Hi, next job: a hydraulic drill rod clamp with its own rotator. It hangs from a loader crane, lifts one rod at a time out of its crate and hands it to a horizontal directional drill. The buyer fits out crane trucks for drilling contractors, one truck to one customer's rods and crane. Their mechanics must be able to hook it up and repair it with ordinary tools. We expect about 25 a year. It's a mid-priced product: cost counts, but a dropped rod costs more.

The rods are 127 mm across and weigh up to 300 kg. They lie side by side at 170 mm centres on a flat crate floor, with no gap beneath them, and the crate's cross-bars leave 900 mm clear. Operators grab a rod up to 200 mm off its middle. The crane tip has a 45 mm pin and takes an eye 75 mm wide, and the clamp must hang free in both directions. Keep it under 160 kg, with no more than 850 mm from crane pin to rod centre. The crane gives us two double-acting functions through four hoses, 150 bar at most, and no electricity. We want endless turning, 300 Nm when a rod snags and about 20 rpm when it hangs free.

Safety is what sells it. The rod stays put if a hose bursts or the engine dies. The clamp must not take hold of a rod that isn't properly in it, must not let go of one that is hanging, and must not crush the pipe. Every unit gets a proof lift at four times the rod's weight. It works outdoors all year in mud and rain.

## Design

**What the crate and the crane dictate**

1. *Loads.* The rod weighs 300 × 9.81 = 2.94 kN. The proof lift is 11.8 kN, or 13 kN at the top pins with the clamp's own 139 kg.

2. *Two gripping stations, 570 mm apart.* A rod held 200 mm off its middle puts 2.94 × 485/570 = 2.5 kN on the nearer station, 10 kN at proof. One central station would be cheaper. However, the same rod would tip it with 2.94 × 0.2 = 589 N m. Over its two saddles, 84 mm apart, that is a couple of 7 kN, and 28 kN at proof, against the 10.5 kN with which a station lifts. Two stations fit in an 800 mm box.

**Holding a rod that lies on the floor**

3. *Hook it, don't pinch it.* Pinching a wet rod at a friction of 0.1 needs 29 kN of total side force, and 118 kN at proof. Instead, each jaw touches the rod 35° below its middle and lifts it into saddles cut in the frame. The closed tips are 93 mm apart under a 127 mm rod, so it cannot fall through. They stay about 11 mm above the crate floor.

4. *Opening.* The open tips clear the rod by about 5 mm a side. The heels then span 201 mm, which leaves 170 − 63.5 − 100.6 = 6 mm to each neighbouring rod.

5. *Upright cylinder with toggle links.* A level cylinder between the jaw tails is simpler. But the tail pins come within 95 mm of each other, and this cylinder is 109 mm long without its rod. So one 40 mm bore, 25 mm stroke cylinder per station pushes a crosshead down, and links spread the tails.
   - Thrust at 90 bar: 1,257 mm² × 9 N/mm² = 11.3 kN.
   - With the links leaning 61° at grip, each jaw gets 917 N m. At a 100 mm lever that is 9.1 kN on the rod, of which sin 35° or 5.2 kN lifts.
   - A station lifts with 10.5 kN, just over the 10 kN of the off-centre proof case. That sets the 90 bar for now, before pin friction.

6. *Jaws and pins.* At its most stressed section the jaw's neck is about 13.5 mm thick and 58 wide: 467 N m over 58 × 13.5²/6 mm³ is 265 MPa. S355 would leave little margin for knocks, so the jaws are 42CrMo4. The 25 mm pivot pins carry 20.9 kN each and stay under 200 MPa.

7. *A guided crosshead.* If one jaw jams, a single pair of links pushes sideways with 11.3 × tan 61° = 20 kN. Taken 71 mm below the gland by the 22 mm rod alone, that is over 1,000 MPa. Bronze blocks in slots of the cross plates take it instead.

**Not dropping it, without electricity**

8. *Four oil functions.*
   - A sprung feeler inside the box's open bottom is lifted 18 mm by a seated rod. The closing oil passes a valve that opens only after 9 mm of lift.
   - A relief valve limits the grip to 90 bar.
   - A pilot-operated check valve sits directly on each cylinder's closing port, with no hose between, so a burst hose or a dead engine leaves the jaws shut.
   - A valley in the feeler's stem shuts the opening line while a rod hangs about 5 to 13 mm below the saddles. If someone opens in mid-air, a level rod sags into that band and stays held. A level rod can be released only once it is set down.

**Turning it**

9. *A vane motor with two opposite chambers.* It sweeps 2 × 48 × π(51² − 44.7²) = 182 cm³ a turn. At 150 bar that is 434 N m gross, or 347 N m at 80% efficiency. Thin, hot oil may take about a tenth off and leave 312 N m; a motor 42 mm wide would be left with 273. One chamber would be simpler, but would push the rotor sideways with up to 15 × 88.8 × 48 = 64 kN. Two opposite chambers cancel this, so plain bronze bushes can guide the shaft. A bought rotator is the real rival at 25 a year and remains the fallback. Our own puts four ports on one side and carries the grip oil down its shaft.

10. *Hanging load.* It passes from the rotor to a 50 × 70 mm needle thrust bearing; a second one takes upward knocks. The shaft ends in a cast flange, held to the box by four M16 bolts.

11. *Hoses.* The crane hoses meet the part that does not turn, so they never wind up. Three rotary seals pass the grip oil into the shaft, and two short hoses lead from the flange to the box. A 15 mm steel loop guards the hose ends.

12. *Swing link.* A cast steel link puts the crane pin and a 25 mm swing pin at right angles, 110 mm apart. At proof the swing pin sees 6.5 kN × 32 mm = 208 N m, or 136 MPa.

**A box that opens from the front**

13. The box is welded from S355 plate: 10 mm top, 6 mm sides, 8 mm ends, 15 mm bulkheads and 20 mm cross plates. The front plate comes off with ten screws. Holes in the end plates let the pins in and out and give access to the pivot grease nipples.

**Making 25 a year**

- Frame plates: laser cut; tabs set the upright ones in slots of the rear plate for welding. Pin bores are reamed in line after welding.
- Jaws: flame cut and milled. Pins, rods, pistons and barrels: turned.
- Flange and rotator head: sand-cast ductile iron, with 2° draft and 2.5 mm machining stock. Swing link: sand-cast steel.
- Stator ring: hard-milled from 450 HB plate. Rotor shaft: 16MnCr5, case-hardened and ground.
- Vanes: ground as a set, 0.01 mm shorter than the measured rotor, whose height is recorded for its spares.
- Bought: valves, seals, wrapped bushes, needle bearings, fittings, hoses and screws.

**Assembly**

1. Tab the frame together, weld, ream and paint.
2. Build each cylinder, its links and jaws on the bench as one unit.
3. Slide the unit between its cross plates; fit pins and the outer guide block through the end plate, keeper and inner block from inside the open box.
4. Fit the holding valves, valve block, feeler and inner hoses from the open front.
5. Stack the rotator: case, ring, shaft with vanes, head, ten M8 screws, flange.
6. Bolt it to the box; add link and outer hoses.
7. Bleed, set the relief valve, close the front and proof-load.

**Against the brief**

- Rod 127 mm, 300 kg: met by calculation, with at most 2.5 kN on a station that lifts 10.5 kN.
- Grab 200 mm off the middle: to be tested. The rod hangs up to atan(200/628) = 18° out of level, so 0.9 kN pulls it lengthwise, 3.6 kN at proof. Friction of 0.1 at the four jaws alone holds 3.6 kN.
- Crate at 170 mm centres, flat floor: it fits on paper, with about 5 mm a side to the rod and 6 mm to its neighbours; to be tested, since the operator must lower a hanging clamp that straight. Lead-ins on the jaw tips have to be worked out first.
- 900 mm between bars: met, 800 mm.
- Pin to rod centre under 850 mm: met, 738 mm.
- Under 160 kg: met at about 139 kg, which the pieces add up to. The second feeler, the swing pin valve and a rotator brake must share the 21 kg left: to be weighed.
- 45 mm pin, 75 mm eye: met. The swing pin gives ±109.5°; the crane tip limits the other direction.
- Two functions, four hoses, 150 bar, no electricity: met.
- Endless turning: the rotator has no stop, but it is missed as drawn, with the crane hoses hanging inside the 410 mm radius that the box's corners sweep. They must be led up clear of the box's ends.
- 300 N m: to be tested on thin, hot oil, where 347 × 0.9 = 312 N m should be left.
- 20 rpm hanging free: to be tested. It needs 3.6 of the 5 l/min allowed. Leakage may take 3 l/min at full pressure, so it turns slower at full torque.
- Hose burst, dead engine, unseated rod, release in mid-air: covered by design at the jaws, but missed for askew or tilted rods and by the rotator, which has no brake; to be tested on each unit.
- No crushed pipe: force is limited; to be tested on the customer's rod.
- Proof lift: to be tested. Friction in the pins eats into the small margin of the off-centre case and has to be worked out first; if it takes more than about 5%, the relief setting must rise, as far as the pipe allows.
- Mud and rain: wipers, grease points and drains are provided; to be tested.
- Repair with ordinary tools: met, but for the rotator's thrust bearings. Hoses, valves and front plate need only spanners and keys. The cylinder and toggle pins are pressed in, so that they can't turn, and plain ones would need a press. These have an M8 thread in each end, by which a screw and a sleeve draw them out and in: the tightest holds with about 98 N/mm² × 754 mm² × 0.15 = 11 kN, and an M8 screw of class 8.8 can pull 17 kN. A worn vane set would need a grinder, so spare vanes come ground 0.01 mm shorter than each rotor's recorded height. The bearings' shims are ground to measured seats and bearings too, so each rotator's seats must be recorded as well, and spare bearings must come with shims ground to match.
- Mid-priced: not costed. The rotator is the main doubt, to be priced against a bought one before release.

Weak spots still open: the rotator has no brake, so a side load can make it creep past the vanes, and a burst hose can let it swing; it needs one. Its 450 HB cam is softer than a hardened one, so its wear has to be tested before release. Empty jaws close only over a block that lifts the feeler; the buyer must still say whether that will do.

Not accepted:

- The feeler senses the rod only in the middle, so a rod that lies askew can be low at one station. Each station needs its own feeler, and both must be lifted before the jaws close; where they fit has to be worked out.
- A tilted rod can slide lengthwise if the jaws are eased in mid-air. A valve at the swing pin must keep the opening line shut while a rod's weight hangs there; its spring has to be worked out.

**Next**

The model that follows still has a single feeler, no swing pin valve and no rotator brake.

1. Draw the brake, the two feelers, the swing pin valve and the crane hoses' way clear of the box, then try the clamp under side loads and on askew and tilted rods: release waits for this.
2. Measure the motor's torque on hot oil: release waits for this too.

design.py (build123d, millimetres) builds the pieces and their assembly, and ends with product, the parts list, where each made piece names the folder of its shop programs. Its other words: bodies: what moves as one, the first standing still; joins: how the copies of a body hold; joints: a tree, each at 0 in the pose drawn; stops: copies that meet at the end of a range; loops: pins that close a linkage; followers: pushed along until they touch; springs: their two ends; cables: drawn only; order: each copy with the way it comes from, and how far; show: about six seconds of the product at work; stands: false if it is held, hung or bolted down; part_of: the larger machine; carries: the load of its use; yearly: how many are made in a year; spec: the ratings, loads, sizes and flows of such a product; drives: what moves each axis; tools: tool points with their payload; tolerances: datums, sizes and fits that matter, by piece. Part 1 of 4:

FILE: design.py
"""Hydraulic drill rod clamp with rotator and swing link, for a loader crane: 127 mm rods, 300 kg."""

import collections
import functools
import math

from build123d import *


# ---------------------------------------------------------------- threads (major diameter, pitch)
M8, M8_FINE, M12, M14_FINE, M24 = (8, 1.25), (8, 1), (12, 1.75), (14, 1.5), (24, 3)
M10_FINE, M16_FINE, M18_FINE, M20_FINE = (10, 1), (16, 1.5), (18, 1.5), (20, 1.5)
G14, G38 = (13.16, 1.337), (16.66, 1.337)  # ISO 228 G1/4 and G3/8
M8_CLOSE, M8_CLEAR, M12_CLOSE, M16_CLEAR, LEAD_IN = 8.4, 9, 13, 17.5, 0.5
SEAL_LEAD = (0.8, 3)  # a 15 degree cone that a seal slides over: height, length
PLAY = 0.05  # off the shaft in a running or slip fit
TIGHT, TIGHT_SHARE = 0.04, 0.0007  # a bush is larger than its seat by so much, and by this share of its diameter
DOWEL_TIGHT = 0.03  # the hole that keeps a bought dowel is reamed so much under

# ---------------------------------------------------------------- box; heights are from the jaw tips
ROD_D, ROD_Z = 127, 50  # the drill rod as it lies in the saddles
LENGTH, WIDTH, TOP_Z, TOP_T = 800, 180, 460, 10
UNDER_Z, SKIRT_Z = TOP_Z - TOP_T, 80
SIDE_T, SIDE_X, INNER_Y = 6, 398, 83
END_T, ROD_NOTCH_R, FRONT_GAP = 8, 66, 0.5
CAP_ACCESS_D, PIVOT_ACCESS_D, SCREW_ACCESS_D = 44, 30, 16  # let reamers, pins, a ram or a sleeve, a driver and a grease gun through the end plates
TAB_W, TAB_PLAY, CROSS_TABS, WALL_TABS = 30, 0.2, (305, 410), (130, 400)  # tabs set the plates in slots of the rear plate for welding
WINDOW_X, WINDOW_W, WINDOW_Z = 287.5, 105, 255
END_SCREW_X, END_SCREW_Z = 362, (142, 266, 390)
MID_SCREW_X, MID_SCREW_Z = 30, (110, 432)
STRIP_W, STRIP_T, STRIP_Z = 40, 10, 120
BULKHEAD_T, BULKHEAD_WAIST = 15, 30
DOUBLER_W, DOUBLER_T = 50, 15
BOLT_XY, PILOT_D = 70, 60
UNION_X, UNION_Y = 218, -42
RATING_SIZE, RATING_AT = (90, 58, 1), (155, -42)

# ---------------------------------------------------------------- jaw stations
STATION_X, CROSS_T, CROSS_GAP = 285, 20, 64
CROSS_OUT = CROSS_GAP / 2 + CROSS_T
CROSS_NECK, CROSS_KNEE_Z, CROSS_FRONT, SCALLOP_R = 38, 280, 78, 20  # the scallops keep plate and weld clear of the unions' nuts
BRACE_T, BRACE_H, BRACE_TAB, BRACE_Z = 8, 50, (10, 30), 315  # a brace sets the gap of each pair of cross plates
JAW_W, TAIL_W = 58, 20
JAW_SHOULDER, JAW_HEEL_Y = (77, 146), 86
PIVOT_Y, PIVOT_Z, PIVOT_D, HUB_R = 32, 150, 25, 28
TAIL_Y, TAIL_Z, TAIL_R = 55, 225, 16
GRIP_ANGLE, GRIP_STROKE, NOSE_H = 3, 7.2, 8  # jaws and piston go so much further to meet the rod
HOLLOW_R, CONTACT_ANGLE = 70, 35  # a jaw meets the rod only so far below its middle, and lifts it into the saddles
PIVOT_BUSH, TOGGLE_BUSH = (25, 28, 25), (16, 18, 20)  # ISO 3547 wrapped bushes: bore, outside, length
THRUST_D, THRUST_T, BUSH_PROUD = 46, 2.5, 2  # the thrust washers ride on the ends of the pivot bushes
PIN_D, PIN_HEAD_D, PIN_HEAD_H, PIN_TAIL, PIN_SEAT_D = 16, 22, 3, 2.8, 16.015
CLIP_GROOVE_D, CLIP_GROOVE_W = 15.2, 1.1  # DIN 471, 16 mm shaft
TOGGLE_L, TOGGLE_R, TOGGLE_T, TOGGLE_GAP = 42, 14, 10, 0.5
TOGGLE_OUT = TAIL_W / 2 + TOGGLE_GAP + TOGGLE_T
CROSSHEAD_Y, CROSSHEAD_R, CROSSHEAD_TOP, CROSSHEAD_NECK = 22, 15, 52, 14
SLIDE_D, SLIDE_RISE = 25, 16  # the crosshead's guide pin, on the line of a toggle that pushes alone
SLIDE_W, SLIDE_L, SLIDE_PLAY, SLIDE_SLOT_R = 26, 32, 0.2, 5  # its blocks run in slots of the cross plates
TOGGLE_LEAN = math.degrees(math.asin((TAIL_Y - CROSSHEAD_Y) / TOGGLE_L))
CROSSHEAD_Z = TAIL_Z + TOGGLE_L * math.cos(math.radians(TOGGLE_LEAN))
KEEPER_T, KEEPER_H, KEEPER_FLAT, KEEPER_SCREW = 10, 24, 8, (12, 172)  # thicker than its screws, so that they stretch and stay tight
PIVOT_OUT = KEEPER_T + 6  # the pivot pin's end beyond the outer cross plate
Pin = collections.namedtuple("Pin", "half end_play play seat")  # half the stack, room to the circlip, off the shank, knurled length under the head
TOGGLE_PIN, CYLINDER_PIN = Pin(TOGGLE_OUT, 0.1, PLAY, TOGGLE_T), Pin(CROSS_OUT, 1, 0.15, 15)

# ---------------------------------------------------------------- cylinders 40/22 x 25
BORE_D, PISTON_ROD_D, STROKE = 40, 22, 25
OPEN_STROKE = 9.5
CLOSE_STROKE = STROKE - OPEN_STROKE
SEAT_LEAD = (0.9, 30)  # the cone that leads the barrel's O-rings in: height, angle
BARREL_D, SPIGOT, PISTON_H, PISTON_BOSS = 50, 8, 26, 1.5
BLOCK_W, GLAND_D, GLAND_H, GLAND_Z = 62, 80, 30, 315
BARREL_Z, BARREL_L = GLAND_Z + GLAND_H - SPIGOT, STROKE + PISTON_H
PISTON_Z = BARREL_Z + CLOSE_STROKE
CAP_Z, CAP_L, CAP_H = BARREL_Z + BARREL_L - SPIGOT, 120, 44
CAP_RECESS = (28, 2)
CAP_PIN_Y, CAP_PIN_H = 45, 28
GLAND_PORT_H, CAP_PORT_H = 13, 24
TIE_X, TIE_Y = 22, 23
ROD_FREE = PISTON_Z - CROSSHEAD_Z - CROSSHEAD_TOP
ROD_STUDS, ROD_RELIEF = (19, 25.5), (11.7, 3)
ROD_NECK, NECK_GROOVE = (16, 7.5), (13.7, 2, 3.5)  # centres the piston; its groove for a 1.5 mm O-ring: diameter, width, height
ROD_SEAL, ROD_SEAL_H, ROD_WIPER = (28, 5), 6.5, (30, 4)  # grooves: diameter, width
PISTON_SEAL = (29, 4.2)
RING_DEPTH, RING_WIDTH = 1.5, 2.7  # groove for a 2 mm O-ring
HOLD_SIZE, HOLD_PORT_Y, BONDED_SEAL, BANJO_THREAD = (30, 54, 58), 14, (13.74, 20.57, 2), 11  # G1/4 bonded seal: bore, outside, thickness
HOLD_X, BANJO_L = BLOCK_W / 2 + BONDED_SEAL[2], HOLD_SIZE[0] + 2 * BONDED_SEAL[2] + BANJO_THREAD
BANJO_Z, HOLD_BANJO_H = (GLAND_Z + GLAND_PORT_H, CAP_Z + CAP_PORT_H), 28
HOLD_Z = BANJO_Z[1] - HOLD_BANJO_H  # the holding valve sits on the cap's port alone; this is the height of its hose ports
HOLD_FOOT, PIPE_D, PIPE_EYE_D = 15, 10, 24  # a pipe slides in its foot until the nut is tightened, and takes up what the two ports differ

# ---------------------------------------------------------------- interlock, release guard and force limit
VALVE_W, VALVE_FRONT, VALVE_Z, VALVE_H = 42, -26, 250, 100
INLET_H, CLOSE_H, OPEN_H, RELIEF_Y = 21, 50, 79, 36
CAVITY_MOUTH, CAVITY_ROOM, CAVITY_LEAD, CAVITY_LAND = (24, 1.15), (18, 25.5), (16, 26), (14, 37)  # round the M20 x 1.5 thread of a cartridge: diameter, depth
NOSE_GROOVE = (11.7, 2, 30)  # for a cartridge's 1.5 mm O-ring: diameter, width, depth
GUIDE_FRONT, GUIDE_H, GUIDE_Z, GUIDE_WIPER = -60, 25, 156, (22, 4)
VALVE_MOUNTS = [(0, VALVE_Z + h) for h in (15, VALVE_H - 15)]
GUIDE_MOUNTS = [(x, GUIDE_Z + GUIDE_H / 2) for x in (-11, 11)]
FEELER_LIFT, FEELER_TRAVEL, INTERLOCK_LIFT = 18, 21, 9  # by a seated rod, to the stop, and where the interlock opens
FEELER_D, FEELER_H, FEELER_COLLAR_D, FEELER_L = 40, 8, 28, 120
FEELER_Z = ROD_Z + ROD_D / 2 - FEELER_LIFT
FEELER_SPRING = dict(wire=3, outer=36, active_coils=5, free_length=74, fitted_length=GUIDE_Z - FEELER_Z - FEELER_H)
FEELER_CLIP = GUIDE_Z + GUIDE_H - FEELER_Z
VALLEY_DEPTH, VALLEY_FLOOR, VALLEY_ANGLE = 2.5, 3.4, 25  # in the feeler's stem, at half its lift: it shuts the release valve while a rod hangs 4.6 to 13.4 mm below the saddles
RELEASE_SIZE, RELEASE_Y, RELEASE_PORT_Y, RELEASE_PORTS_H, RELEASE_SCREWS_Y = (30, 56, 58), -52, -66, (15, 43), (-33, -50)
RELEASE_Z = GUIDE_Z + GUIDE_H + RELEASE_SIZE[2] / 2  # the height of its plunger
PLUNGER_D, RELEASE_PLUNGER_L = 8, 40

# ---------------------------------------------------------------- rotator
HEAD_TURN = 14
DRAFT, STOCK, BLEND = 2, 2.5, 2  # on the castings
LOBE_R, LOBE_T, FLANGE_R, FLANGE_H, PILOT_H = 20, 16, 66, 42, 9
FLANGE_PORT_X, FLANGE_PORT_H = 73, 20
FLANGE_RECESS, SOCKET_H = (90, 30), 10  # the shaft stands 20 deep in its socket
GUTTER_W, GUTTER_H, DRAIN_D = 10, 26, 8  # lead water out of the recess
BOSS_TURN, BOSS_U, BOSS_V, BOSS_H = -30, (18, 57), 83, 37
TEST_V, TEST_H = 69, 22
CASE_D, CASE_Z, CASE_T, CASE_RIM = 146, 523, 18, 6
CASE_BOSS = (84, 32)
RING_D, RING_H, RING_PLAY = 140, 48, 0.04
CAM_R, CAM_MIN, SEAL_ARC, RAMP_END = 51, 44.7, 24, 66  # each round land spans 48 degrees, more than the vanes' pitch
ROTOR_D, FACE_GAP, END_FLOAT, SHIM_T = 88.8, 0.025, 0.01, 2  # the shims are ground to the measured seats and bearings, to give these gaps and this float
NOTCH_ANGLES, NOTCH_OUT, NOTCH_H, GALLERY_W, FEED_R = (45, 135, 225), 55, 5, 2, 45
GALLERY_R = NOTCH_OUT - GALLERY_W / 2
RING_DOWEL, RING_DOWEL_ANGLE = (6, 12), 18
STACK_R, STACK_N, STACK_BORE = 64, 10, (14, 8)
STACK_RING_D = 112  # the O-rings between case, ring and head
THRUST_NEEDLE, THRUST_RACE, THRUST_PLATE = (50, 70, 8), 4, 1  # AXK 5070 between a WS 81110 washer, which covers the vane slots, and an AS washer
CASE_BUSH, HEAD_BUSH = (50.06, 55, 10), (50.06, 55, 12)  # their bores close to 50 as they are pressed in
SHAFT_SEAL, SHAFT_SEAL_H, SHAFT_WIPER, SEAL_GAP = (57.5, 3.2), 22, (58, 4), 0.3
SHAFT_Z, SHAFT_D = TOP_Z + SOCKET_H, 50  # both journals are alike, so that the oil gives no end thrust
SHAFT_SOFT = (19.5, 10)  # its tapped ends; between them it is hard, under wiper, seals and bushes
SHAFT_SCREW_R, SHAFT_DOWEL, DOWEL_Y, OIL_X, OIL_D = 16, (8, 20), (18, -16), 6.5, 6  # the dowels fit one way round only
DOWEL_SLIP, DOWEL_FLOAT = 0.03, 1  # the shaft slips over its dowels: one goes into a hole, the other into a radial slot that is so much longer than wide
OIL_RING = (9.4, 1.15)  # seat of a 6 x 1.5 O-ring
SWIVEL_SEALS, SWIVEL_OIL, SWIVEL_TOP = (26, 41, 56), (33.5, 48.5), 68  # heights above the head's face
SWIVEL_GROOVE, SWIVEL_RELIEF = (60, 5.4), (0.75, 2)  # in the head: diameter, width; in the shaft, under the seals' lips: depth, length of a flank
VANE_ANGLES, VANE_T, VANE_PLAY, VANE_L = range(HEAD_TURN, 360, 45), 6, 0.03, 17.5
VANE_SHORT, VANE_BAND = 0.01, 0.004  # the vanes are ground as a set, so much shorter than the measured rotor, and seal at their ends
LIP_R, LIP_Z, VANE_GROOVE, VANE_HOLES_X = 4, 1.4, (2, 2.5), (-15, -6, 6, 15)  # each lip has its crown LIP_Z from the middle
SLOT_R, SLOT_FILLET, POCKET_R, POCKET_D = 26.5, 0.5, 13.5, 5.5  # the slots end outside the chamfer in the bore of the washers that cover them
VANE_SPRING = dict(wire=0.6, outer=5.2, active_coils=16, free_length=30)
HEAD_Z, HEAD_T, HEAD_RIM = CASE_Z + RING_H, 20, 3
TURRET_R, TURRET_H, TURRET_HALF, PORT_H = 57, 61, 56, 43
PLINTH_X, PLINTH_Y, RIB_W, RIB_H = (-20, 46), 39, 18, 2.5
PORT_ANGLES = (216, 192, 168, 144)  # turn left, close, open, turn right
SWING_Z, LUG_R, LUG_W, LUG_FOOT = 678, 32, 59.2, 72
LUG_H = SWING_Z - HEAD_Z
SWING_D, SWING_BUSH = 25, (25, 28, 25)
GUARD_T, GUARD_R, GUARD_BAND, GUARD_ARM_Y, GUARD_ARC_R, GUARD_FLARE = 15, 73, 18, 78, 142, 16
GUARD_BEND_X, GUARD_BEND, GUARD_BEND_R = -40, 17, 45
GUARD_SCREW_Y, GUARD_PAD_Y, GUARD_PAD_R = 54, 42, 30
GUARD_K, GUARD_WASHER = 0.43, (8.4, 16, 1.6)
GUARD_ARC = math.radians(GUARD_BEND) * (GUARD_BEND_R + GUARD_K * GUARD_T)

# ---------------------------------------------------------------- swing link
EYE_H, EYE_R, EYE_W, EYE_BUSH = 110, 45, 75, (45, 50, 75)  # for the 45 mm pin of a crane tip
FORK_GAP, FORK_W, FORK_R, THROAT_H, THROAT_R = 72, 124, 29, 68, 18
LINK_ROWS = ((-32, 65, 29, 6), (0, 65, 29, 6), (28, 65, 29, 5.5), (50, 65, 29, 4.6), (72, 61, 29, 3.8), (96, 53, 27, 3), (112, 46, 23, 2.6), (124, 36, 17, 2.4))  # height, half width, half depth, fullness
SWING_WASHER, SWING_HEAD, SWING_FLATS, SWING_THREAD = (62, 6), (54, 5), 46, 32
LINK_NIPPLE = (168, -20, 42)  # angle round the eye, place along it, radius of its seat
LUG_NIPPLE = (-15, 34)  # angle from level, radius of its seat
SWING_LIMIT = 109.5  # the link meets the plinth of the head

# ---------------------------------------------------------------- 24 degree cone fittings: thread, nut, bore, ferrule, hose, straight of an elbow
Series = collections.namedtuple("Series", "thread nut bore ferrule hose stem")
SMALL, LARGE = Series(M16_FINE, 19, 7, 19, 15, 2), Series(M18_FINE, 22, 8, 21, 17, 16)  # 10L on DN8 hose, 12L on DN10
STUD_L, HEX_H, CONE_L, NUT_H, FERRULE_L, ELBOW_L = 12, 7, 11, 16, 30, 28
FITTING_H = HEX_H + CONE_L
ORIFICE_D, REGULATOR_D, OUTLET_SPLAY = 1, 3, 30

UP, DOWN = (0, 0, 1), (0, 0, -1)
ON_BASE, ON_TOP = (Align.CENTER, Align.CENTER, Align.MIN), (Align.CENTER, Align.CENTER, Align.MAX)
SIDES = (-1, 1)


# ================================================================ helpers
def polar(r, angle, *z):
    return (r * math.cos(math.radians(angle)), r * math.sin(math.radians(angle)), *z)


def facing(at, way):
    """The place at a point whose z runs along way."""
    return Plane(at, z_dir=way).location


def drilled(at, along, d, depth, **more):
    return dict(at=tuple(at), along=tuple(along), d=d, depth=depth, **more)


def reamed(at, along, d, depth):
    return drilled(at, along, d - (0.2 if d <= 13 else 0.5), depth + 1, ream=d, countersink=d + 2 * LEAD_IN)


def tapped(at, along, thread, length):
    core = thread[0] - thread[1]
    return drilled(at, along, round(core, 1) if core <= 13 else round(2 * core) / 2, length + 2 * thread[1], tap=thread[0], pitch=thread[1], tap_depth=length)


def hole_tool(hole):
    """What a drill, with its reamer, tap or countersink, takes away."""
    r, depth = hole.get("ream", hole["d"]) / 2, hole["depth"]
    mouth = [(r, -0.5)]
    if "tap" in hole:
        mouth = [(hole["tap"] / 2, -0.5), (hole["tap"] / 2, hole["tap_depth"]), (r, hole["tap_depth"])]
    elif "countersink" in hole:
        mouth = [(hole["countersink"] / 2 + 0.5, -0.5), (r, hole["countersink"] / 2 - r)]
    floor = [(r, depth)] if 2 * r - hole["d"] < 0.4 else [(r, depth - 0.5), (hole["d"] / 2, depth - 0.5), (hole["d"] / 2, depth)]
    outline = [(0, -0.5), *mouth, *floor, (0, depth + floor[-1][0] / math.tan(math.radians(hole.get("angle", 118) / 2)))]
    return Solid.revolve(Face(Wire.make_polygon([(x, 0, z) for x, z in outline])), 360, Axis.Z).moved(facing(hole["at"], hole["along"]))


def cut_holes(holes):
    add([hole_tool(hole) for hole in holes], mode=Mode.SUBTRACT)


def turned(outline, mode=Mode.ADD, axis=Axis.Z):
    """A closed outline of (radius, height), revolved."""
    corners = [(r, 0, h) if axis == Axis.Z else (r, h, 0) for r, h in outline]
    revolve(Face(Wire.make_polygon(corners)), axis=axis, mode=mode)


def solid_of(outline):
    """A turned solid from its outside, end to end."""
    turned([(0, outline[0][1]), *outline, (0, outline[-1][1])])


def chamfered(r, z0, z1, edge):
    """The outside of a round from z0 to z1, with both ends chamfered."""
    step = math.copysign(edge, z1 - z0)
    return [(r - edge, z0), (r, z0 + step), (r, z1 - step), (r - edge, z1)]


def groove(d, width, at, out):
    """A groove in a shaft of radius out, from height at upward."""
    turned([(d / 2, at), (out + 1, at), (out + 1, at + width), (d / 2, at + width)], Mode.SUBTRACT)


def bush_seat(d, length, place):
    """A bore through a wall, with a lead-in at each end; place is its middle."""
    half = [(0, length / 2 + 0.5), (d / 2 + LEAD_IN + 0.5, length / 2 + 0.5), (d / 2, length / 2 - LEAD_IN)]
    outline = Face(Wire.make_polygon([(r, 0, z) for r, z in half] + [(r, 0, -z) for r, z in reversed(half)]))
    add(Solid.revolve(outline, 360, Axis.Z).moved(place), mode=Mode.SUBTRACT)


def rounded(corners):
    """A face from corners (x, y) or (x, y, radius)."""
    face = Face(Wire.make_polygon([(*c[:2], 0) for c in corners]))
    face = face if face.normal_at().Z > 0 else -face
    for x, y, *radius in corners:
        if radius:
            face = face.fillet_2d(radius[0], [face.vertices().sort_by_distance((x, y, 0))[0]])
    return face


def mirrored(half):
    return [*half, *[(-c[0], *c[1:]) for c in reversed(half)]]


def round_corners(sketch, radius, places):
    fillet([sketch.vertices().sort_by_distance((*p, 0))[0] for p in places], radius)


def tangent(a, ra, b, rb):
    """The ends of the line that touches two circles; a circle of positive radius lies to the left of the way from a to b."""
    a, b = Vector(*a), Vector(*b)
    normal = (b - a).normalized().rotate(Axis.Z, -math.degrees(math.acos((ra - rb) / (b - a).length)))
    return tuple(a + normal * ra)[:2], tuple(b + normal * rb)[:2]


def hexagon(flats, z0, z1, mode=Mode.ADD):
    corners = [polar(flats / math.sqrt(3), 60 * k, z0) for k in range(6)]
    add(Solid.extrude(Face(Wire.make_polygon(corners)), (0, 0, z1 - z0)), mode=mode)


# ================================================================ the box
SCREW_PLACES = [(s * END_SCREW_X, z) for s in SIDES for z in END_SCREW_Z] + [(s * MID_SCREW_X, z) for s in SIDES for z in MID_SCREW_Z]
BOLT_PLACES = [(a * BOLT_XY, b * BOLT_XY) for a in SIDES for b in SIDES]
FRONT_HOLES = [drilled((x, z, SIDE_T), DOWN, M8_CLEAR, SIDE_T + 1, countersink=17.92) for x, z in SCREW_PLACES]  # ISO 10642 M8
STRIP_X = SIDE_X - END_T - STRIP_W / 2
STRIP_HOLES = [tapped((END_SCREW_X - STRIP_X, z, STRIP_T / 2), DOWN, M8, STRIP_T + 3) for z in END_SCREW_Z]
DOUBLER_HOLES = [drilled((0, s * BOLT_XY, DOUBLER_T), DOWN, M16_CLEAR, DOUBLER_T + 1) for s in SIDES]
CROSS_BORES = [reamed((s * y, z, CROSS_T), DOWN, d, CROSS_T) for s in SIDES for y, z, d in ((PIVOT_Y, PIVOT_Z, PIVOT_D), (CAP_PIN_Y, CAP_Z + CAP_PIN_H, PIN_D))]
CROSS_HOLES = [tapped((s * KEEPER_SCREW[0], KEEPER_SCREW[1], CROSS_T), DOWN, M8, CROSS_T + 3) for s in SIDES]
BULKHEAD_HOLES = [tapped((-INNER_Y, z, BULKHEAD_T / 2), (1, 0, 0), M8, 14) for z in MID_SCREW_Z]
REAR_HOLES = [drilled((x, z, 0), UP, M8_CLEAR, SIDE_T + 1, countersink=17.92) for x, z in VALVE_MOUNTS + GUIDE_MOUNTS]
CROSS_X = [s * (STATION_X + way * (CROSS_GAP + CROSS_T) / 2) for s in SIDES for way in SIDES]
SLIDE_Z = CROSSHEAD_Z + SLIDE_RISE


def add_tabs(heights):
    with Locations(*[(INNER_Y, z) for z in heights]):
        Rectangle(2 * SIDE_T, TAB_W)


def make_top_plate():
    with BuildPart() as plate:
        with BuildSketch():
            RectangleRounded(LENGTH, WIDTH, 5)
            Circle(PILOT_D / 2 + 0.25, mode=Mode.SUBTRACT)  # takes the flange's pilot
            with Locations(*BOLT_PLACES):
                Circle(M16_CLEAR / 2, mode=Mode.SUBTRACT)
            with Locations(*[(s * UNION_X, UNION_Y) for s in SIDES]):
                Circle(M16_FINE[0] / 2 + 0.25, mode=Mode.SUBTRACT)
        extrude(amount=TOP_T)
    return plate.part


def side_outline(top):
    inner, outer = WINDOW_X - WINDOW_W / 2, WINDOW_X + WINDOW_W / 2
    return rounded(mirrored([(inner, SKIRT_Z, 5), (inner, WINDOW_Z, 10), (outer, WINDOW_Z, 10), (outer, SKIRT_Z, 5), (SIDE_X, SKIRT_Z, 5), (SIDE_X, top)]))


def make_rear_plate():  # as the front plate, but welded in
    with BuildPart() as plate:
        with BuildSketch():
            add(side_outline(UNDER_Z))
            for places, thickness, heights in ((CROSS_X, CROSS_T, CROSS_TABS), ([s * MID_SCREW_X for s in SIDES], BULKHEAD_T, WALL_TABS), ([s * (SIDE_X - END_T / 2) for s in SIDES], END_T, WALL_TABS)):
                with Locations(*[(x, z) for x in places for z in heights]):
                    Rectangle(thickness + TAB_PLAY, TAB_W + TAB_PLAY, mode=Mode.SUBTRACT)
        extrude(amount=SIDE_T)
        cut_holes(REAR_HOLES)
    return plate.part


def make_front_plate():
    with BuildPart() as plate:
        extrude(side_outline(UNDER_Z - FRONT_GAP), amount=SIDE_T)
        cut_holes(FRONT_HOLES)
    return plate.part


def notch_corners(radius):
    return [(s * math.sqrt(radius**2 - (SKIRT_Z - ROD_Z) ** 2), SKIRT_Z) for s in SIDES]


@functools.cache
def make_end_plate():
    with BuildPart() as plate:
        with BuildSketch() as outline:
            add(rounded(mirrored([(INNER_Y, SKIRT_Z), (INNER_Y, UNDER_Z)])))
            with Locations((0, ROD_Z)):
                Circle(ROD_NOTCH_R, mode=Mode.SUBTRACT)
            round_corners(outline, 5, notch_corners(ROD_NOTCH_R))
            add_tabs(WALL_TABS)
            for y, z, d in ((CAP_PIN_Y, CAP_Z + CAP_PIN_H, CAP_ACCESS_D), (PIVOT_Y, PIVOT_Z, PIVOT_ACCESS_D), (*KEEPER_SCREW, SCREW_ACCESS_D)):
                with Locations((-y, z), (y, z)):
                    Circle(d / 2, mode=Mode.SUBTRACT)
            with Locations((0, SLIDE_Z)):
                Circle(CAP_ACCESS_D / 2, mode=Mode.SUBTRACT)
        extrude(amount=END_T)
    return plate.part


def slide_slot():
    with BuildSketch() as slot:
        with Locations((0, SLIDE_Z + OPEN_STROKE - STROKE / 2)):
            RectangleRounded(SLIDE_W, SLIDE_L + STROKE + 8, SLIDE_SLOT_R)
    return slot.sketch.face()


@functools.cache
def make_cross_plate():
    """Carries the jaw pivots, the crosshead's guide and the cylinder; its lower edge is the saddle for the 127 mm rod."""
    with BuildPart() as plate:
        with BuildSketch() as outline:
            lower = [(78, SKIRT_Z, 4), (72, 186, 20), (CROSS_NECK, 186, 10), (CROSS_NECK, CROSS_KNEE_Z, 10)]
            add(rounded([*lower, (INNER_Y, CROSS_KNEE_Z, 3), (INNER_Y, UNDER_Z), (-CROSS_FRONT, UNDER_Z), (-CROSS_FRONT, CROSS_KNEE_Z, 5), *mirrored(lower)[4:]]))
            with Locations((0, ROD_Z)):
                Circle(ROD_D / 2 + 0.2, mode=Mode.SUBTRACT)
            round_corners(outline, 8, notch_corners(ROD_D / 2))
            add_tabs(CROSS_TABS)
            with Locations((UNION_Y, UNDER_Z)):
                Circle(SCALLOP_R, mode=Mode.SUBTRACT)
            with Locations((-CROSS_FRONT, BRACE_Z)):
                Rectangle(2 * BRACE_T, BRACE_TAB[1] + TAB_PLAY, mode=Mode.SUBTRACT)
            with Locations((0, sum(BANJO_Z) / 2 + 1)):  # for the holding valve and its pipe
                RectangleRounded(HOLD_SIZE[1] + 6, BANJO_Z[1] - BANJO_Z[0] + 34, 8, mode=Mode.SUBTRACT)
            add(slide_slot(), mode=Mode.SUBTRACT)
        extrude(amount=CROSS_T)
        cut_holes(CROSS_BORES + CROSS_HOLES)
    return plate.part


@functools.cache
def make_brace():
    with BuildPart() as brace:
        with BuildSketch():
            Rectangle(CROSS_GAP, BRACE_H)
            Rectangle(CROSS_GAP + 2 * BRACE_TAB[0], BRACE_TAB[1])
        extrude(amount=BRACE_T)
    return brace.part


@functools.cache
def make_bulkhead():
    waist = -BULKHEAD_WAIST
    with BuildPart() as plate:
        with BuildSketch() as outline:
            add(rounded([(INNER_Y, SKIRT_Z), (INNER_Y, UNDER_Z), (-INNER_Y, UNDER_Z), (-INNER_Y, 416, 3), (waist, 416, 15), (waist, 135, 15), (-INNER_Y, 135, 3), (-INNER_Y, SKIRT_Z)]))
            with Locations((0, ROD_Z)):
                Circle(ROD_NOTCH_R, mode=Mode.SUBTRACT)
            round_corners(outline, 5, notch_corners(ROD_NOTCH_R))
            add_tabs(WALL_TABS)
            with Locations((23, 205), (23, 342)):  # the upper window passes the valve block's couplings
                RectangleRounded(80, 120, 15, mode=Mode.SUBTRACT)
        extrude(amount=BULKHEAD_T)
        cut_holes(BULKHEAD_HOLES)
    return plate.part


@functools.cache
def make_doubler():
    with BuildPart() as plate:
        with BuildSketch():
            RectangleRounded(DOUBLER_W, 2 * INNER_Y - 1, 8)
        extrude(amount=DOUBLER_T)
        cut_holes(DOUBLER_HOLES)
    return plate.part


@functools.cache
def make_screw_strip():
    with BuildPart() as strip:
        with Locations((0, (STRIP_Z + UNDER_Z) / 2)):
            Box(STRIP_W, UNDER_Z - STRIP_Z, STRIP_T)
        cut_holes(STRIP_HOLES)
    return strip.part


def make_rating_plate():
    with BuildPart() as plate:
        with BuildSketch():
            RectangleRounded(*RATING_SIZE[:2], 4)
        extrude(amount=RATING_SIZE[2])
    return plate.part


# ================================================================ jaws and linkage; a jaw's origin is its pivot, +x is outward
TAIL_AT = (TAIL_Y - PIVOT_Y, TAIL_Z - PIVOT_Z)
GRIP_AT = tuple(Vector(-PIVOT_Y, ROD_Z - PIVOT_Z).rotate(Axis.Z, GRIP_ANGLE))[:2]
JAW_BORES = [((0, 0, 0), PIVOT_BUSH[1], JAW_W), ((*TAIL_AT, 0), TOGGLE_BUSH[1], TAIL_W)]
TOGGLE_BORES = [reamed((x, 0, 0), UP, PIN_D, TOGGLE_T) for x in (0, TOGGLE_L)]
CROSSHEAD_HOLES = [
    tapped((0, CROSSHEAD_TOP, TAIL_W / 2), (0, -1, 0), M14_FINE, ROD_STUDS[0] + 2.5),
    tapped((-CROSSHEAD_Y - CROSSHEAD_R, SLIDE_RISE, TAIL_W / 2), (1, 0, 0), M8, CROSSHEAD_Y + CROSSHEAD_R - SLIDE_D / 2 + 3)]
SLIDE_END = CROSS_OUT + TOGGLE_PIN.end_play + PIN_TAIL
SLIDE_OUTLINE = [((PIN_D - PLAY) / 2 - 0.8, SLIDE_END), ((PIN_D - PLAY) / 2, SLIDE_END - 0.8), ((PIN_D - PLAY) / 2, CROSS_GAP / 2),
                 ((SLIDE_D - PLAY) / 2 - 1, CROSS_GAP / 2), ((SLIDE_D - PLAY) / 2, CROSS_GAP / 2 - 1)]  # one half, from its tip
SLIDE_BORES = [reamed((0, 0, CROSS_T), DOWN, PIN_D, CROSS_T)]
PIVOT_OUTLINE = chamfered((PIVOT_D - PLAY) / 2, CROSS_OUT + PIVOT_OUT, -CROSS_OUT - 2, 1)
KEEPER_SLOT = (CROSS_OUT - 0.5, KEEPER_T + 1)
KEEPER_HOLES = [drilled((s * KEEPER_SCREW[0], KEEPER_SCREW[1], KEEPER_T), DOWN, M8_CLEAR, KEEPER_T + 1) for s in SIDES]
PIVOT_HOLES = [
    tapped((0, 0, CROSS_OUT + PIVOT_OUT), DOWN, M8_FINE, 8),
    drilled((0, 0, CROSS_OUT + PIVOT_OUT), DOWN, 6, CROSS_OUT + PIVOT_OUT + 2),
    drilled((0, PIVOT_D / 2, 0), (0, -1, 0), 3, PIVOT_D / 2)]


def jaw_outline(tail):
    """The finger with its hub, and with or without the tail. Its hollow is wider than the 127 mm rod."""
    heel, shoulder = (JAW_HEEL_Y - PIVOT_Y, -PIVOT_Z), (JAW_SHOULDER[0] - PIVOT_Y, JAW_SHOULDER[1] - PIVOT_Z)
    nose_z, hollow = NOSE_H - PIVOT_Z, tuple(Vector(GRIP_AT) - Vector(polar(HOLLOW_R - ROD_D / 2, GRIP_ANGLE - CONTACT_ANGLE)))[:2]
    nose = (hollow[0] + math.sqrt(HOLLOW_R**2 - (nose_z - hollow[1]) ** 2), nose_z)
    throat = tangent((0, 0), HUB_R, hollow, -HOLLOW_R)
    with BuildSketch() as outline:
        with BuildLine():
            Line(*throat)
            RadiusArc(throat[1], nose, HOLLOW_R)
            Polyline(nose, (nose[0], -PIVOT_Z), heel, shoulder)
            if tail:
                back, belly = tangent(shoulder, 0, TAIL_AT, TAIL_R), tangent(TAIL_AT, TAIL_R, (0, 0), HUB_R)
                Line(*back)
                RadiusArc(back[1], belly[0], -TAIL_R)
                Line(*belly)
                RadiusArc(belly[1], throat[0], -HUB_R)
            else:
                ledge = tangent(shoulder, 0, (0, 0), HUB_R)
                Line(*ledge)
                ThreePointArc(ledge[1], (-HUB_R, 0), throat[0])
        make_face()
        round_corners(outline, 2, [nose, heel])
        if not tail:
            round_corners(outline, 12, [shoulder])
    return outline.sketch.face()


@functools.cache
def make_jaw():
    with BuildPart() as jaw:
        extrude(jaw_outline(False), amount=JAW_W / 2, both=True)
        extrude(jaw_outline(True), amount=TAIL_W / 2, both=True)
        for at, d, length in JAW_BORES:
            bush_seat(d, length, Pos(at))
    return jaw.part


@functools.cache
def make_pivot_pin():
    with BuildPart() as pin:
        solid_of(PIVOT_OUTLINE)
        with Locations((0, KEEPER_FLAT, KEEPER_SLOT[0])):
            Box(PIVOT_D, PIVOT_D, KEEPER_SLOT[1], align=(Align.CENTER, Align.MIN, Align.MIN), mode=Mode.SUBTRACT)
        cut_holes(PIVOT_HOLES)
    return pin.part


@functools.cache
def make_keeper():  # lies in the slots of both pivot pins
    with BuildPart() as keeper:
        with BuildSketch():
            with Locations((0, PIVOT_Z + KEEPER_FLAT + 0.2 + KEEPER_H / 2)):
                RectangleRounded(2 * PIVOT_Y + PIVOT_D + 6, KEEPER_H, 3)
        extrude(amount=KEEPER_T)
        cut_holes(KEEPER_HOLES)
    return keeper.part


@functools.cache
def make_ring(bore, outside, height):
    with BuildPart() as ring:
        Cylinder(outside / 2, height, align=ON_BASE)
        Cylinder(bore / 2, height, align=ON_BASE, mode=Mode.SUBTRACT)
    return ring.part


def make_thrust_washer():
    return make_ring(PIVOT_BUSH[1] + 0.4, THRUST_D, THRUST_T)


@functools.cache
def make_toggle_link():
    with BuildPart() as link:
        with BuildSketch():
            with Locations((TOGGLE_L / 2, 0)):
                SlotCenterToCenter(TOGGLE_L, 2 * TOGGLE_R)
        extrude(amount=TOGGLE_T)
        cut_holes(TOGGLE_BORES)
    return link.part


def pin_outline(size):
    """A headed 16 mm pin, from its tip to its head; the knurled seat under the head keeps it from turning."""
    r, seat, head, tip, neck = (PIN_D - size.play) / 2, PIN_SEAT_D / 2, PIN_HEAD_D / 2, size.half + size.end_play + PIN_TAIL, -size.half
    shank = [(r, neck + size.seat), (seat, neck + size.seat - 0.5), (seat, neck)]
    return [(r - 0.8, tip), (r, tip - 0.8), *shank, (head, neck), (head, neck - PIN_HEAD_H + 0.5), (head - 0.5, neck - PIN_HEAD_H)]


def pull_threads(size):
    """One in each end of a headed pin, for the screw that draws it in or out; they end short of the planes where it is sheared."""
    return [tapped((0, 0, size.half + size.end_play + PIN_TAIL), DOWN, M8, 8), tapped((0, 0, -size.half - PIN_HEAD_H), UP, M8, 8)]


def headed_pin(size):
    with BuildPart() as pin:
        solid_of(pin_outline(size))
        groove(CLIP_GROOVE_D, CLIP_GROOVE_W, size.half + size.end_play, PIN_D / 2)
        cut_holes(pull_threads(size))
    return pin.part


@functools.cache
def make_toggle_pin():
    return headed_pin(TOGGLE_PIN)


@functools.cache
def make_cylinder_pin():
    return headed_pin(CYLINDER_PIN)


def crosshead_outline():
    cheek = tangent((CROSSHEAD_Y, 0), CROSSHEAD_R, (CROSSHEAD_NECK, CROSSHEAD_TOP), 0)
    with BuildSketch() as outline:
        SlotCenterToCenter(2 * CROSSHEAD_Y, 2 * CROSSHEAD_R)
        add(rounded(mirrored([(CROSSHEAD_Y, 0), *cheek])))
    return outline.sketch.face()


@functools.cache
def make_crosshead():
    with BuildPart() as head:
        extrude(crosshead_outline(), amount=TAIL_W)
        for s in SIDES:
            bush_seat(TOGGLE_BUSH[1], TAIL_W, Pos(s * CROSSHEAD_Y, 0, TAIL_W / 2))
        bush_seat(SLIDE_D, TAIL_W, Pos(0, SLIDE_RISE, TAIL_W / 2))
        cut_holes(CROSSHEAD_HOLES)
    return head.part


@functools.cache
def make_guide_pin():
    with BuildPart() as pin:
        solid_of([*SLIDE_OUTLINE, *[(r, -z) for r, z in reversed(SLIDE_OUTLINE)]])
        for s in SIDES:
            groove(CLIP_GROOVE_D, CLIP_GROOVE_W, s * (SLIDE_END - PIN_TAIL + CLIP_GROOVE_W / 2) - CLIP_GROOVE_W / 2, PIN_D / 2)
    return pin.part


def slide_block_outline():
    with BuildSketch() as outline:
        RectangleRounded(SLIDE_W - SLIDE_PLAY, SLIDE_L, 3)
    return outline.sketch.face()


@functools.cache
def make_slide_block():
    with BuildPart() as block:
        extrude(slide_block_outline(), amount=CROSS_T)
        cut_holes(SLIDE_BORES)
    return block.part


# ================================================================ cylinders
TIE_PLACES = [(a * TIE_X, b * TIE_Y) for a in SIDES for b in SIDES]
GLAND_HOLES = [
    *[drilled((x, y, GLAND_H), DOWN, M8_CLEAR, GLAND_H + 1) for x, y in TIE_PLACES],
    drilled((17.8, 0, GLAND_H - SPIGOT), DOWN, 4, GLAND_H - SPIGOT - GLAND_PORT_H)]
GLAND_PORT = [dict(tapped((BLOCK_W / 2, 0, GLAND_PORT_H), (-1, 0, 0), G14, BANJO_THREAD + 2.1), depth=15.2, angle=180)]
CAP_HOLES = [
    *[tapped((x, y, 0), UP, M8, 17.5) for x, y in TIE_PLACES],
    *[reamed((BLOCK_W / 2, s * CAP_PIN_Y, CAP_PIN_H), (-1, 0, 0), PIN_D, BLOCK_W) for s in SIDES],
    tapped((BLOCK_W / 2, 0, CAP_PORT_H), (-1, 0, 0), G14, BANJO_THREAD + 3),
    drilled((BLOCK_W / 2, 0, CAP_PORT_H), (-1, 0, 0), 6, BLOCK_W / 2),
    drilled((0, 0, SPIGOT + CAP_RECESS[1]), UP, 8, CAP_PORT_H - SPIGOT + 1)]
PISTON_HOLES = [drilled((0, s * 14, PISTON_H), DOWN, 4, 4) for s in SIDES]  # for a pin spanner
BARREL_GROOVES = (3, BARREL_L - 3 - RING_WIDTH)
PISTON_SEAL_H = (PISTON_H + PISTON_BOSS - PISTON_SEAL[1]) / 2
BARREL_OUTLINE = chamfered((BARREL_D - PLAY) / 2, BARREL_L, 0, 0.8)
BARREL_BORE = [(BORE_D / 2 + 0.8, BARREL_L), (BORE_D / 2, BARREL_L - 1.5), (BORE_D / 2, 1.5), (BORE_D / 2 + 0.8, 0)]
SEAT_LEAD_L = SEAT_LEAD[0] / math.tan(math.radians(SEAT_LEAD[1]))
GLAND_BORE = [(BARREL_D / 2 + SEAT_LEAD[0], GLAND_H), (BARREL_D / 2, GLAND_H - SEAT_LEAD_L), (BARREL_D / 2, GLAND_H - SPIGOT), (PISTON_ROD_D / 2 + LEAD_IN, GLAND_H - SPIGOT),
              (PISTON_ROD_D / 2, GLAND_H - SPIGOT - LEAD_IN), (PISTON_ROD_D / 2, ROD_WIPER[1])]
WIPER_SEAT = [(ROD_WIPER[0] / 2 + LEAD_IN, 0), (ROD_WIPER[0] / 2, LEAD_IN), (ROD_WIPER[0] / 2, ROD_WIPER[1])]
PISTON_OUTLINE = [(13.5, 0), (13.5, PISTON_BOSS), *chamfered(BORE_D / 2 - PLAY, PISTON_BOSS, PISTON_H, 0.8)]
PISTON_RECESS = [(ROD_NECK[0] / 2 + 0.4, 0), (ROD_NECK[0] / 2, 1), (ROD_NECK[0] / 2, ROD_NECK[1] + 0.5), (M14_FINE[0] / 2, ROD_NECK[1] + 0.5)]
ROD_R, NECK_R, ROD_STUD_R = PISTON_ROD_D / 2 - PLAY, (ROD_NECK[0] - PLAY) / 2, M14_FINE[0] / 2  # the first is under the chrome
ROD_TOP, NECK_TOP = ROD_FREE + ROD_STUDS[1], ROD_FREE + ROD_NECK[1]
ROD_OUTLINE = [(ROD_STUD_R - 1, ROD_TOP), (ROD_STUD_R, ROD_TOP - 1), (ROD_STUD_R, NECK_TOP), (NECK_R - 0.4, NECK_TOP), (NECK_R, NECK_TOP - 0.4), (NECK_R, ROD_FREE), (ROD_R, ROD_FREE),
               (ROD_R, 1.5), (ROD_R - 0.8, 0), (ROD_STUD_R, 0), (ROD_STUD_R, 1 - ROD_STUDS[0]), (ROD_STUD_R - 1, -ROD_STUDS[0])]


@functools.cache
def make_barrel():
    with BuildPart() as barrel:
        turned(BARREL_OUTLINE + BARREL_BORE[::-1])
        for at in BARREL_GROOVES:
            groove(BARREL_D - 2 * RING_DEPTH, RING_WIDTH, at, BARREL_D / 2)
    return barrel.part


@functools.cache
def make_gland():
    with BuildPart() as gland:
        turned([*chamfered(GLAND_D / 2, 0, GLAND_H, 1), *GLAND_BORE, *WIPER_SEAT[::-1]])
        with Locations((0, 0, ROD_SEAL_H)):
            Cylinder(ROD_SEAL[0] / 2, ROD_SEAL[1], align=ON_BASE, mode=Mode.SUBTRACT)
        Box(BLOCK_W, GLAND_D + 2, GLAND_H, align=ON_BASE, mode=Mode.INTERSECT)
        cut_holes(GLAND_PORT + GLAND_HOLES)
    return gland.part


def cap_outline():
    """Across the box: a foot on the barrel and an ear for each pin."""
    return rounded(mirrored([(33, 0, 2), (CAP_L / 2, CAP_PIN_H - 9, 12), (CAP_L / 2, CAP_H, 12)]))


@functools.cache
def make_cylinder_cap():
    seat = BARREL_D / 2
    with BuildPart() as cap:
        extrude(Plane.YZ * cap_outline(), amount=BLOCK_W / 2, both=True)
        turned([(0, 0), (seat + SEAT_LEAD[0], 0), (seat, SEAT_LEAD_L), (seat, SPIGOT), (0, SPIGOT)], Mode.SUBTRACT)
        Cylinder(CAP_RECESS[0] / 2, SPIGOT + CAP_RECESS[1], align=ON_BASE, mode=Mode.SUBTRACT)
        cut_holes(CAP_HOLES)
    return cap.part


@functools.cache
def make_piston():
    with BuildPart() as piston:
        turned([*PISTON_OUTLINE, (M14_FINE[0] / 2, PISTON_H), *PISTON_RECESS[::-1]])
        groove(*PISTON_SEAL, PISTON_SEAL_H, BORE_D / 2)
        cut_holes(PISTON_HOLES)
    return piston.part


@functools.cache
def make_piston_rod():
    with BuildPart() as rod:
        solid_of(ROD_OUTLINE)
        for at in (-ROD_RELIEF[1], NECK_TOP):
            groove(*ROD_RELIEF, at, ROD_STUD_R)
        groove(*NECK_GROOVE[:2], ROD_FREE + NECK_GROOVE[2], NECK_R)
    return rod.part


# ================================================================ interlock
def cartridge_cavity(at, along):
    """A seat for the O-ring under the hexagon, the thread, the side room, a 30 degree lead-in and the reamed land for the nose's O-ring."""
    return [drilled(at, along, *CAVITY_MOUTH, angle=180), tapped(at, along, M20_FINE, 12), drilled(at, along, *CAVITY_ROOM),
            drilled(at, along, CAVITY_LAND[0] - 0.5, CAVITY_LAND[1], ream=CAVITY_LAND[0]), drilled(at, along, *CAVITY_LEAD, angle=60)]


CAVITIES = [((0, 0, 0), UP), ((0, RELIEF_Y, VALVE_H), DOWN)]  # interlock, relief valve; each has its nose on the closing line
VALVE_HOLES = [
    *[hole for cavity in CAVITIES for hole in cartridge_cavity(*cavity)],
    *[drilled(at, along, 8, CLOSE_H) for at, along in CAVITIES],
    *[dict(tapped((0, VALVE_FRONT, h), (0, 1, 0), G38, STUD_L + 1), depth=STUD_L + 3.2, angle=180) for h in (INLET_H, OPEN_H)],
    tapped((0, VALVE_FRONT, CLOSE_H), (0, 1, 0), M10_FINE, 10),
    *[drilled((0, VALVE_FRONT, h), (0, 1, 0), 7, y - VALVE_FRONT) for h, y in ((INLET_H, 0), (CLOSE_H, RELIEF_Y), (OPEN_H, RELIEF_Y))],  # the inlet ends at the interlock
    *[tapped((s * VALVE_W / 2, 0, h), (-s, 0, 0), G38, STUD_L + 2) for s in SIDES for h in (CLOSE_H, OPEN_H)],
    *[tapped((x, INNER_Y, z - VALVE_Z), (0, -1, 0), M8, 16) for x, z in VALVE_MOUNTS]]
GUIDE_SEATS = [drilled((0, 0, 0), UP, *GUIDE_WIPER, angle=180)]
GUIDE_HOLES = [
    reamed((0, 0, GUIDE_H), DOWN, TOGGLE_BUSH[1], GUIDE_H),
    *[drilled((0, y, GUIDE_H), DOWN, M8_CLEAR, GUIDE_H + 1) for y in RELEASE_SCREWS_Y],
    *[tapped((x, INNER_Y, z - GUIDE_Z), (0, -1, 0), M8, 16) for x, z in GUIDE_MOUNTS]]
FEELER_STOP, STEM_R = GUIDE_Z - FEELER_Z - FEELER_TRAVEL, PIN_D / 2 - PLAY
FEELER_OUTLINE = [(STEM_R - 0.8, FEELER_L), (STEM_R, FEELER_L - 1.5), (STEM_R, FEELER_STOP), (FEELER_COLLAR_D / 2, FEELER_STOP),
                  (FEELER_COLLAR_D / 2, FEELER_H), (FEELER_D / 2, FEELER_H), (FEELER_D / 2, 4), (FEELER_D / 2 - 8, 0)]
VALLEY_H, VALLEY_HALF = RELEASE_Z - FEELER_Z - FEELER_LIFT / 2, VALLEY_FLOOR / 2 + VALLEY_DEPTH / math.tan(math.radians(VALLEY_ANGLE))
VALLEY = [(STEM_R, VALLEY_H + VALLEY_HALF), (STEM_R - VALLEY_DEPTH, VALLEY_H + VALLEY_FLOOR / 2), (STEM_R - VALLEY_DEPTH, VALLEY_H - VALLEY_FLOOR / 2), (STEM_R, VALLEY_H - VALLEY_HALF)]


def make_valve_block():
    with BuildPart() as block:
        with Locations((0, (VALVE_FRONT + INNER_Y) / 2)):
            Box(VALVE_W, INNER_Y - VALVE_FRONT, VALVE_H, align=ON_BASE)
        for hole in VALVE_HOLES:
            cut_holes([hole])
    return block.part


def make_feeler_guide():
    with BuildPart() as guide:
        with Locations((0, (GUIDE_FRONT + INNER_Y) / 2)):
            Box(VALVE_W, INNER_Y - GUIDE_FRONT, GUIDE_H, align=ON_BASE)
        cut_holes(GUIDE_SEATS + GUIDE_HOLES)
    return guide.part


def make_feeler():
    with BuildPart() as feeler:
        solid_of([*FEELER_OUTLINE[:2], *VALLEY, *FEELER_OUTLINE[2:]])
        groove(CLIP_GROOVE_D, CLIP_GROOVE_W, FEELER_CLIP, PIN_D / 2)
    return feeler.part


def coil(spring):
    return make_ring(spring["outer"] - 2 * spring["wire"], spring["outer"], spring["fitted_length"])


def make_feeler_spring():
    return coil(FEELER_SPRING)


# ================================================================ rotator
def on_boss(u, v, z):
    """A point of the flange's boss: u along its front face, v outward."""
    return tuple(Vector(u, -v, z).rotate(Axis.Z, BOSS_TURN))


def between(a, b, d, beyond=0):
    way = Vector(b) - Vector(a)
    return drilled(a, tuple(way.normalized()), d, round(way.length + beyond, 1))


SHAFT_SCREWS = [polar(SHAFT_SCREW_R, a) for a in range(45, 360, 90)]
DOWEL_PLACES = [(0, y) for y in DOWEL_Y]
STACK_PLACES = [polar(STACK_R, 360 * k / STACK_N) for k in range(STACK_N)]
LOBE_SEAT_D, G38_SEAT_D, G14_SEAT_D = 33, 26, 23
TEST_SEAT_D = 20  # the narrow G1/4 spot face of ISO 1179-1, under the cap
TEST_WAY = between(on_boss(38, BOSS_V + 0.5, FLANGE_PORT_H - 2), on_boss(38, -22.5, 11), 9)  # from the test point to the closing line
FLANGE_SPOTS = [
    *[drilled((s * (FLANGE_PORT_X + 6), 0, FLANGE_PORT_H), (-s, 0, 0), G38_SEAT_D, 6, angle=180) for s in SIDES],
    drilled(on_boss(BOSS_U[1] + 4, TEST_V, TEST_H), on_boss(-1, 0, 0), TEST_SEAT_D, 4, angle=180)]

FLANGE_HOLES = [
    *[tapped((s * FLANGE_PORT_X, 0, FLANGE_PORT_H), (-s, 0, 0), G38, STUD_L + 2) for s in SIDES],
    tapped(on_boss(BOSS_U[1], TEST_V, TEST_H), on_boss(-1, 0, 0), G14, STUD_L + 1)]
FLANGE_JIG_HOLES = [
    *[between((s * (FLANGE_PORT_X - STUD_L - 2), 0, FLANGE_PORT_H - 4), (s * OIL_X, 0, -3), OIL_D) for s in SIDES],
    dict(tapped(TEST_WAY["at"], TEST_WAY["along"], M10_FINE, 10), depth=TEST_WAY["depth"]),
    between((0, FLANGE_R + 2, GUTTER_H - 8), (0, (FLANGE_RECESS[0] - GUTTER_W) / 2, GUTTER_H), DRAIN_D)]
FLANGE_TOP_HOLES = [
    *[drilled((x, y, LOBE_T), DOWN, M16_CLEAR, LOBE_T + 1, angle=140) for x, y in BOLT_PLACES],
    *[drilled((x, y, SOCKET_H), DOWN, M12_CLOSE, SOCKET_H + PILOT_H + 1, angle=140) for x, y in SHAFT_SCREWS],
    *[drilled((s * OIL_X, 0, SOCKET_H), DOWN, 5.5, SOCKET_H + 4, angle=140) for s in SIDES],
    *[dict(reamed((x, y, SOCKET_H), DOWN, SHAFT_DOWEL[0], SHAFT_DOWEL[1] / 2), angle=140, ream=SHAFT_DOWEL[0] - DOWEL_TIGHT) for x, y in DOWEL_PLACES]]


def drafted(face, height):
    return extrude(face, amount=height, dir=UP, taper=DRAFT, mode=Mode.PRIVATE)


@functools.cache
def flange_casting():
    """Four lobes that sweep up into a hub, a pad for each port and a boss for the test point; parted under the lobes."""
    reach, floor = BOLT_XY * math.sqrt(2), Plane.XY.offset(-STOCK)
    flank = tangent((42, -35), 0, (reach, 0), LOBE_R)
    with BuildPart() as lobe:
        with BuildSketch(floor):
            add(rounded([*flank, *[(x, -y) for x, y in reversed(flank)]]))
            with Locations((reach, 0)):
                Circle(LOBE_R)
        extrude(amount=FLANGE_H, dir=UP, taper=DRAFT)
        with BuildSketch(Plane.XZ):
            add(rounded([(0, -STOCK), (130, -STOCK), (130, LOBE_T + 1.5), (78, LOBE_T + 1.5, 14), (FLANGE_R - 6, 36, 6), (0, 36)]))
        revolve(axis=Axis.Z, mode=Mode.INTERSECT)
        fillet([e for e in lobe.edges() if e.center().Z > LOBE_T + 1 and (abs(e.center().Y) > 1 or e.center().X > reach)], BLEND)
    with BuildPart() as boss:  # drafted from the parting
        add(drafted(floor * Rot(0, 0, BOSS_TURN) * rounded([(BOSS_U[0], -20), (BOSS_U[0], -BOSS_V - 1, 5), (BOSS_U[1] + 2.5, -BOSS_V - 1, 5), (BOSS_U[1] + 2.5, -20)]), BOSS_H + STOCK))
        fillet(boss.faces().sort_by(Axis.Z)[-1].edges().filter_by(lambda e: e.center().Y < -45 or e.length > 50), 3)
    with BuildPart() as pads:
        with BuildSketch(Plane.YZ):
            add(rounded(mirrored([(17, -STOCK), (15, FLANGE_PORT_H + 16, 14)])))
        extrude(amount=FLANGE_PORT_X + 4, both=True)
        turned([(0, -STOCK), (FLANGE_PORT_X + 4, -STOCK), (FLANGE_PORT_X + 2.5, FLANGE_H), (0, FLANGE_H)], Mode.INTERSECT)
    with BuildPart() as casting:
        with BuildSketch(Plane.XZ):
            add(rounded([(0, -PILOT_H - STOCK), (PILOT_D / 2 + STOCK, -PILOT_H - STOCK), (PILOT_D / 2 + STOCK + 1, -STOCK, BLEND), (FLANGE_R + 0.5, -STOCK), (FLANGE_R - 1.5, FLANGE_H, 2.5), (0, FLANGE_H)]))
        revolve(axis=Axis.Z)
        for feature in (PolarLocations(0, 4, start_angle=45) * lobe.part, pads.part, boss.part):
            add(feature)
            fillet([e for e in casting.edges(Select.NEW) if e.center().Z > 0], BLEND)
    return casting.part


def make_flange():
    with BuildPart() as flange:
        add(flange_casting())
        turned([(0, -PILOT_H), (PILOT_D / 2, -PILOT_H), (PILOT_D / 2, 0), (130, 0), (130, -2 * PILOT_H), (0, -2 * PILOT_H)], Mode.SUBTRACT)
        wall, rim = FLANGE_RECESS[0] / 2, FLANGE_RECESS[1]
        turned([(0, SOCKET_H), (SHAFT_D / 2, SOCKET_H), (SHAFT_D / 2, rim - LEAD_IN), (SHAFT_D / 2 + LEAD_IN, rim), (wall - GUTTER_W, rim), (wall - GUTTER_W, GUTTER_H), (wall, GUTTER_H),
                (wall, FLANGE_H + 1), (0, FLANGE_H + 1)], Mode.SUBTRACT)
        with Locations(*[(x, y, LOBE_T) for x, y in BOLT_PLACES]):
            Cylinder(LOBE_SEAT_D / 2, 10, align=ON_BASE, mode=Mode.SUBTRACT)
        with Locations(*[(s * OIL_X, 0, SOCKET_H) for s in SIDES]):
            Cylinder(OIL_RING[0] / 2, OIL_RING[1], align=ON_TOP, mode=Mode.SUBTRACT)
        cut_holes(FLANGE_TOP_HOLES + FLANGE_SPOTS + FLANGE_HOLES + FLANGE_JIG_HOLES)
    return flange.part


BEARING_SEAT_D, BEARING_FLOOR = THRUST_NEEDLE[1] + 0.5, FACE_GAP - THRUST_NEEDLE[2] - SHIM_T
BEARING_ROOM = (THRUST_NEEDLE[1] + 2, THRUST_NEEDLE[2] - 0.8)  # clear of what turns: diameter, depth
BUSH_FLOOR = BEARING_FLOOR - CASE_BUSH[2] - 0.2
CASE_BORE = [(RING_D / 2 + 0.5, CASE_RIM), (RING_D / 2, CASE_RIM - 0.5), (RING_D / 2, 0), (BEARING_ROOM[0] / 2, 0), (BEARING_ROOM[0] / 2, -BEARING_ROOM[1]), (BEARING_SEAT_D / 2, -BEARING_ROOM[1]),
             (BEARING_SEAT_D / 2, BEARING_FLOOR), (CASE_BUSH[1] / 2 + 0.5, BEARING_FLOOR), (CASE_BUSH[1] / 2, BEARING_FLOOR - 0.5), (CASE_BUSH[1] / 2, BUSH_FLOOR),
             ((SHAFT_D + SEAL_GAP) / 2, BUSH_FLOOR), ((SHAFT_D + SEAL_GAP) / 2, SHAFT_WIPER[1] - CASE_BOSS[1])]
CASE_OUTLINE = [(CASE_BOSS[0] / 2 - 1, -CASE_BOSS[1]), (CASE_BOSS[0] / 2, 1 - CASE_BOSS[1]), (CASE_BOSS[0] / 2, -CASE_T), (CASE_D / 2 - 1, -CASE_T), (CASE_D / 2, 1 - CASE_T),
                (CASE_D / 2, CASE_RIM - 1.5), (CASE_D / 2 - 1.5, CASE_RIM)]
CASE_HOLES = [drilled((x, y, -CASE_T), UP, M8_CLEAR, CASE_T + 1, angle=140) for x, y in STACK_PLACES]
RING_OUTLINE = chamfered((RING_D - RING_PLAY) / 2, RING_H, 0, LEAD_IN)
RING_HOLES = [
    *[drilled((x, y, RING_H), DOWN, M8_CLOSE, RING_H + 1, angle=140) for x, y in STACK_PLACES],
    dict(reamed(polar(STACK_R, RING_DOWEL_ANGLE, RING_H), DOWN, RING_DOWEL[0], RING_DOWEL[1] / 2), angle=140, ream=RING_DOWEL[0] - DOWEL_TIGHT)]
RING_FACES = [Pos(0, 0, RING_H), Rot(180, 0, 0)]
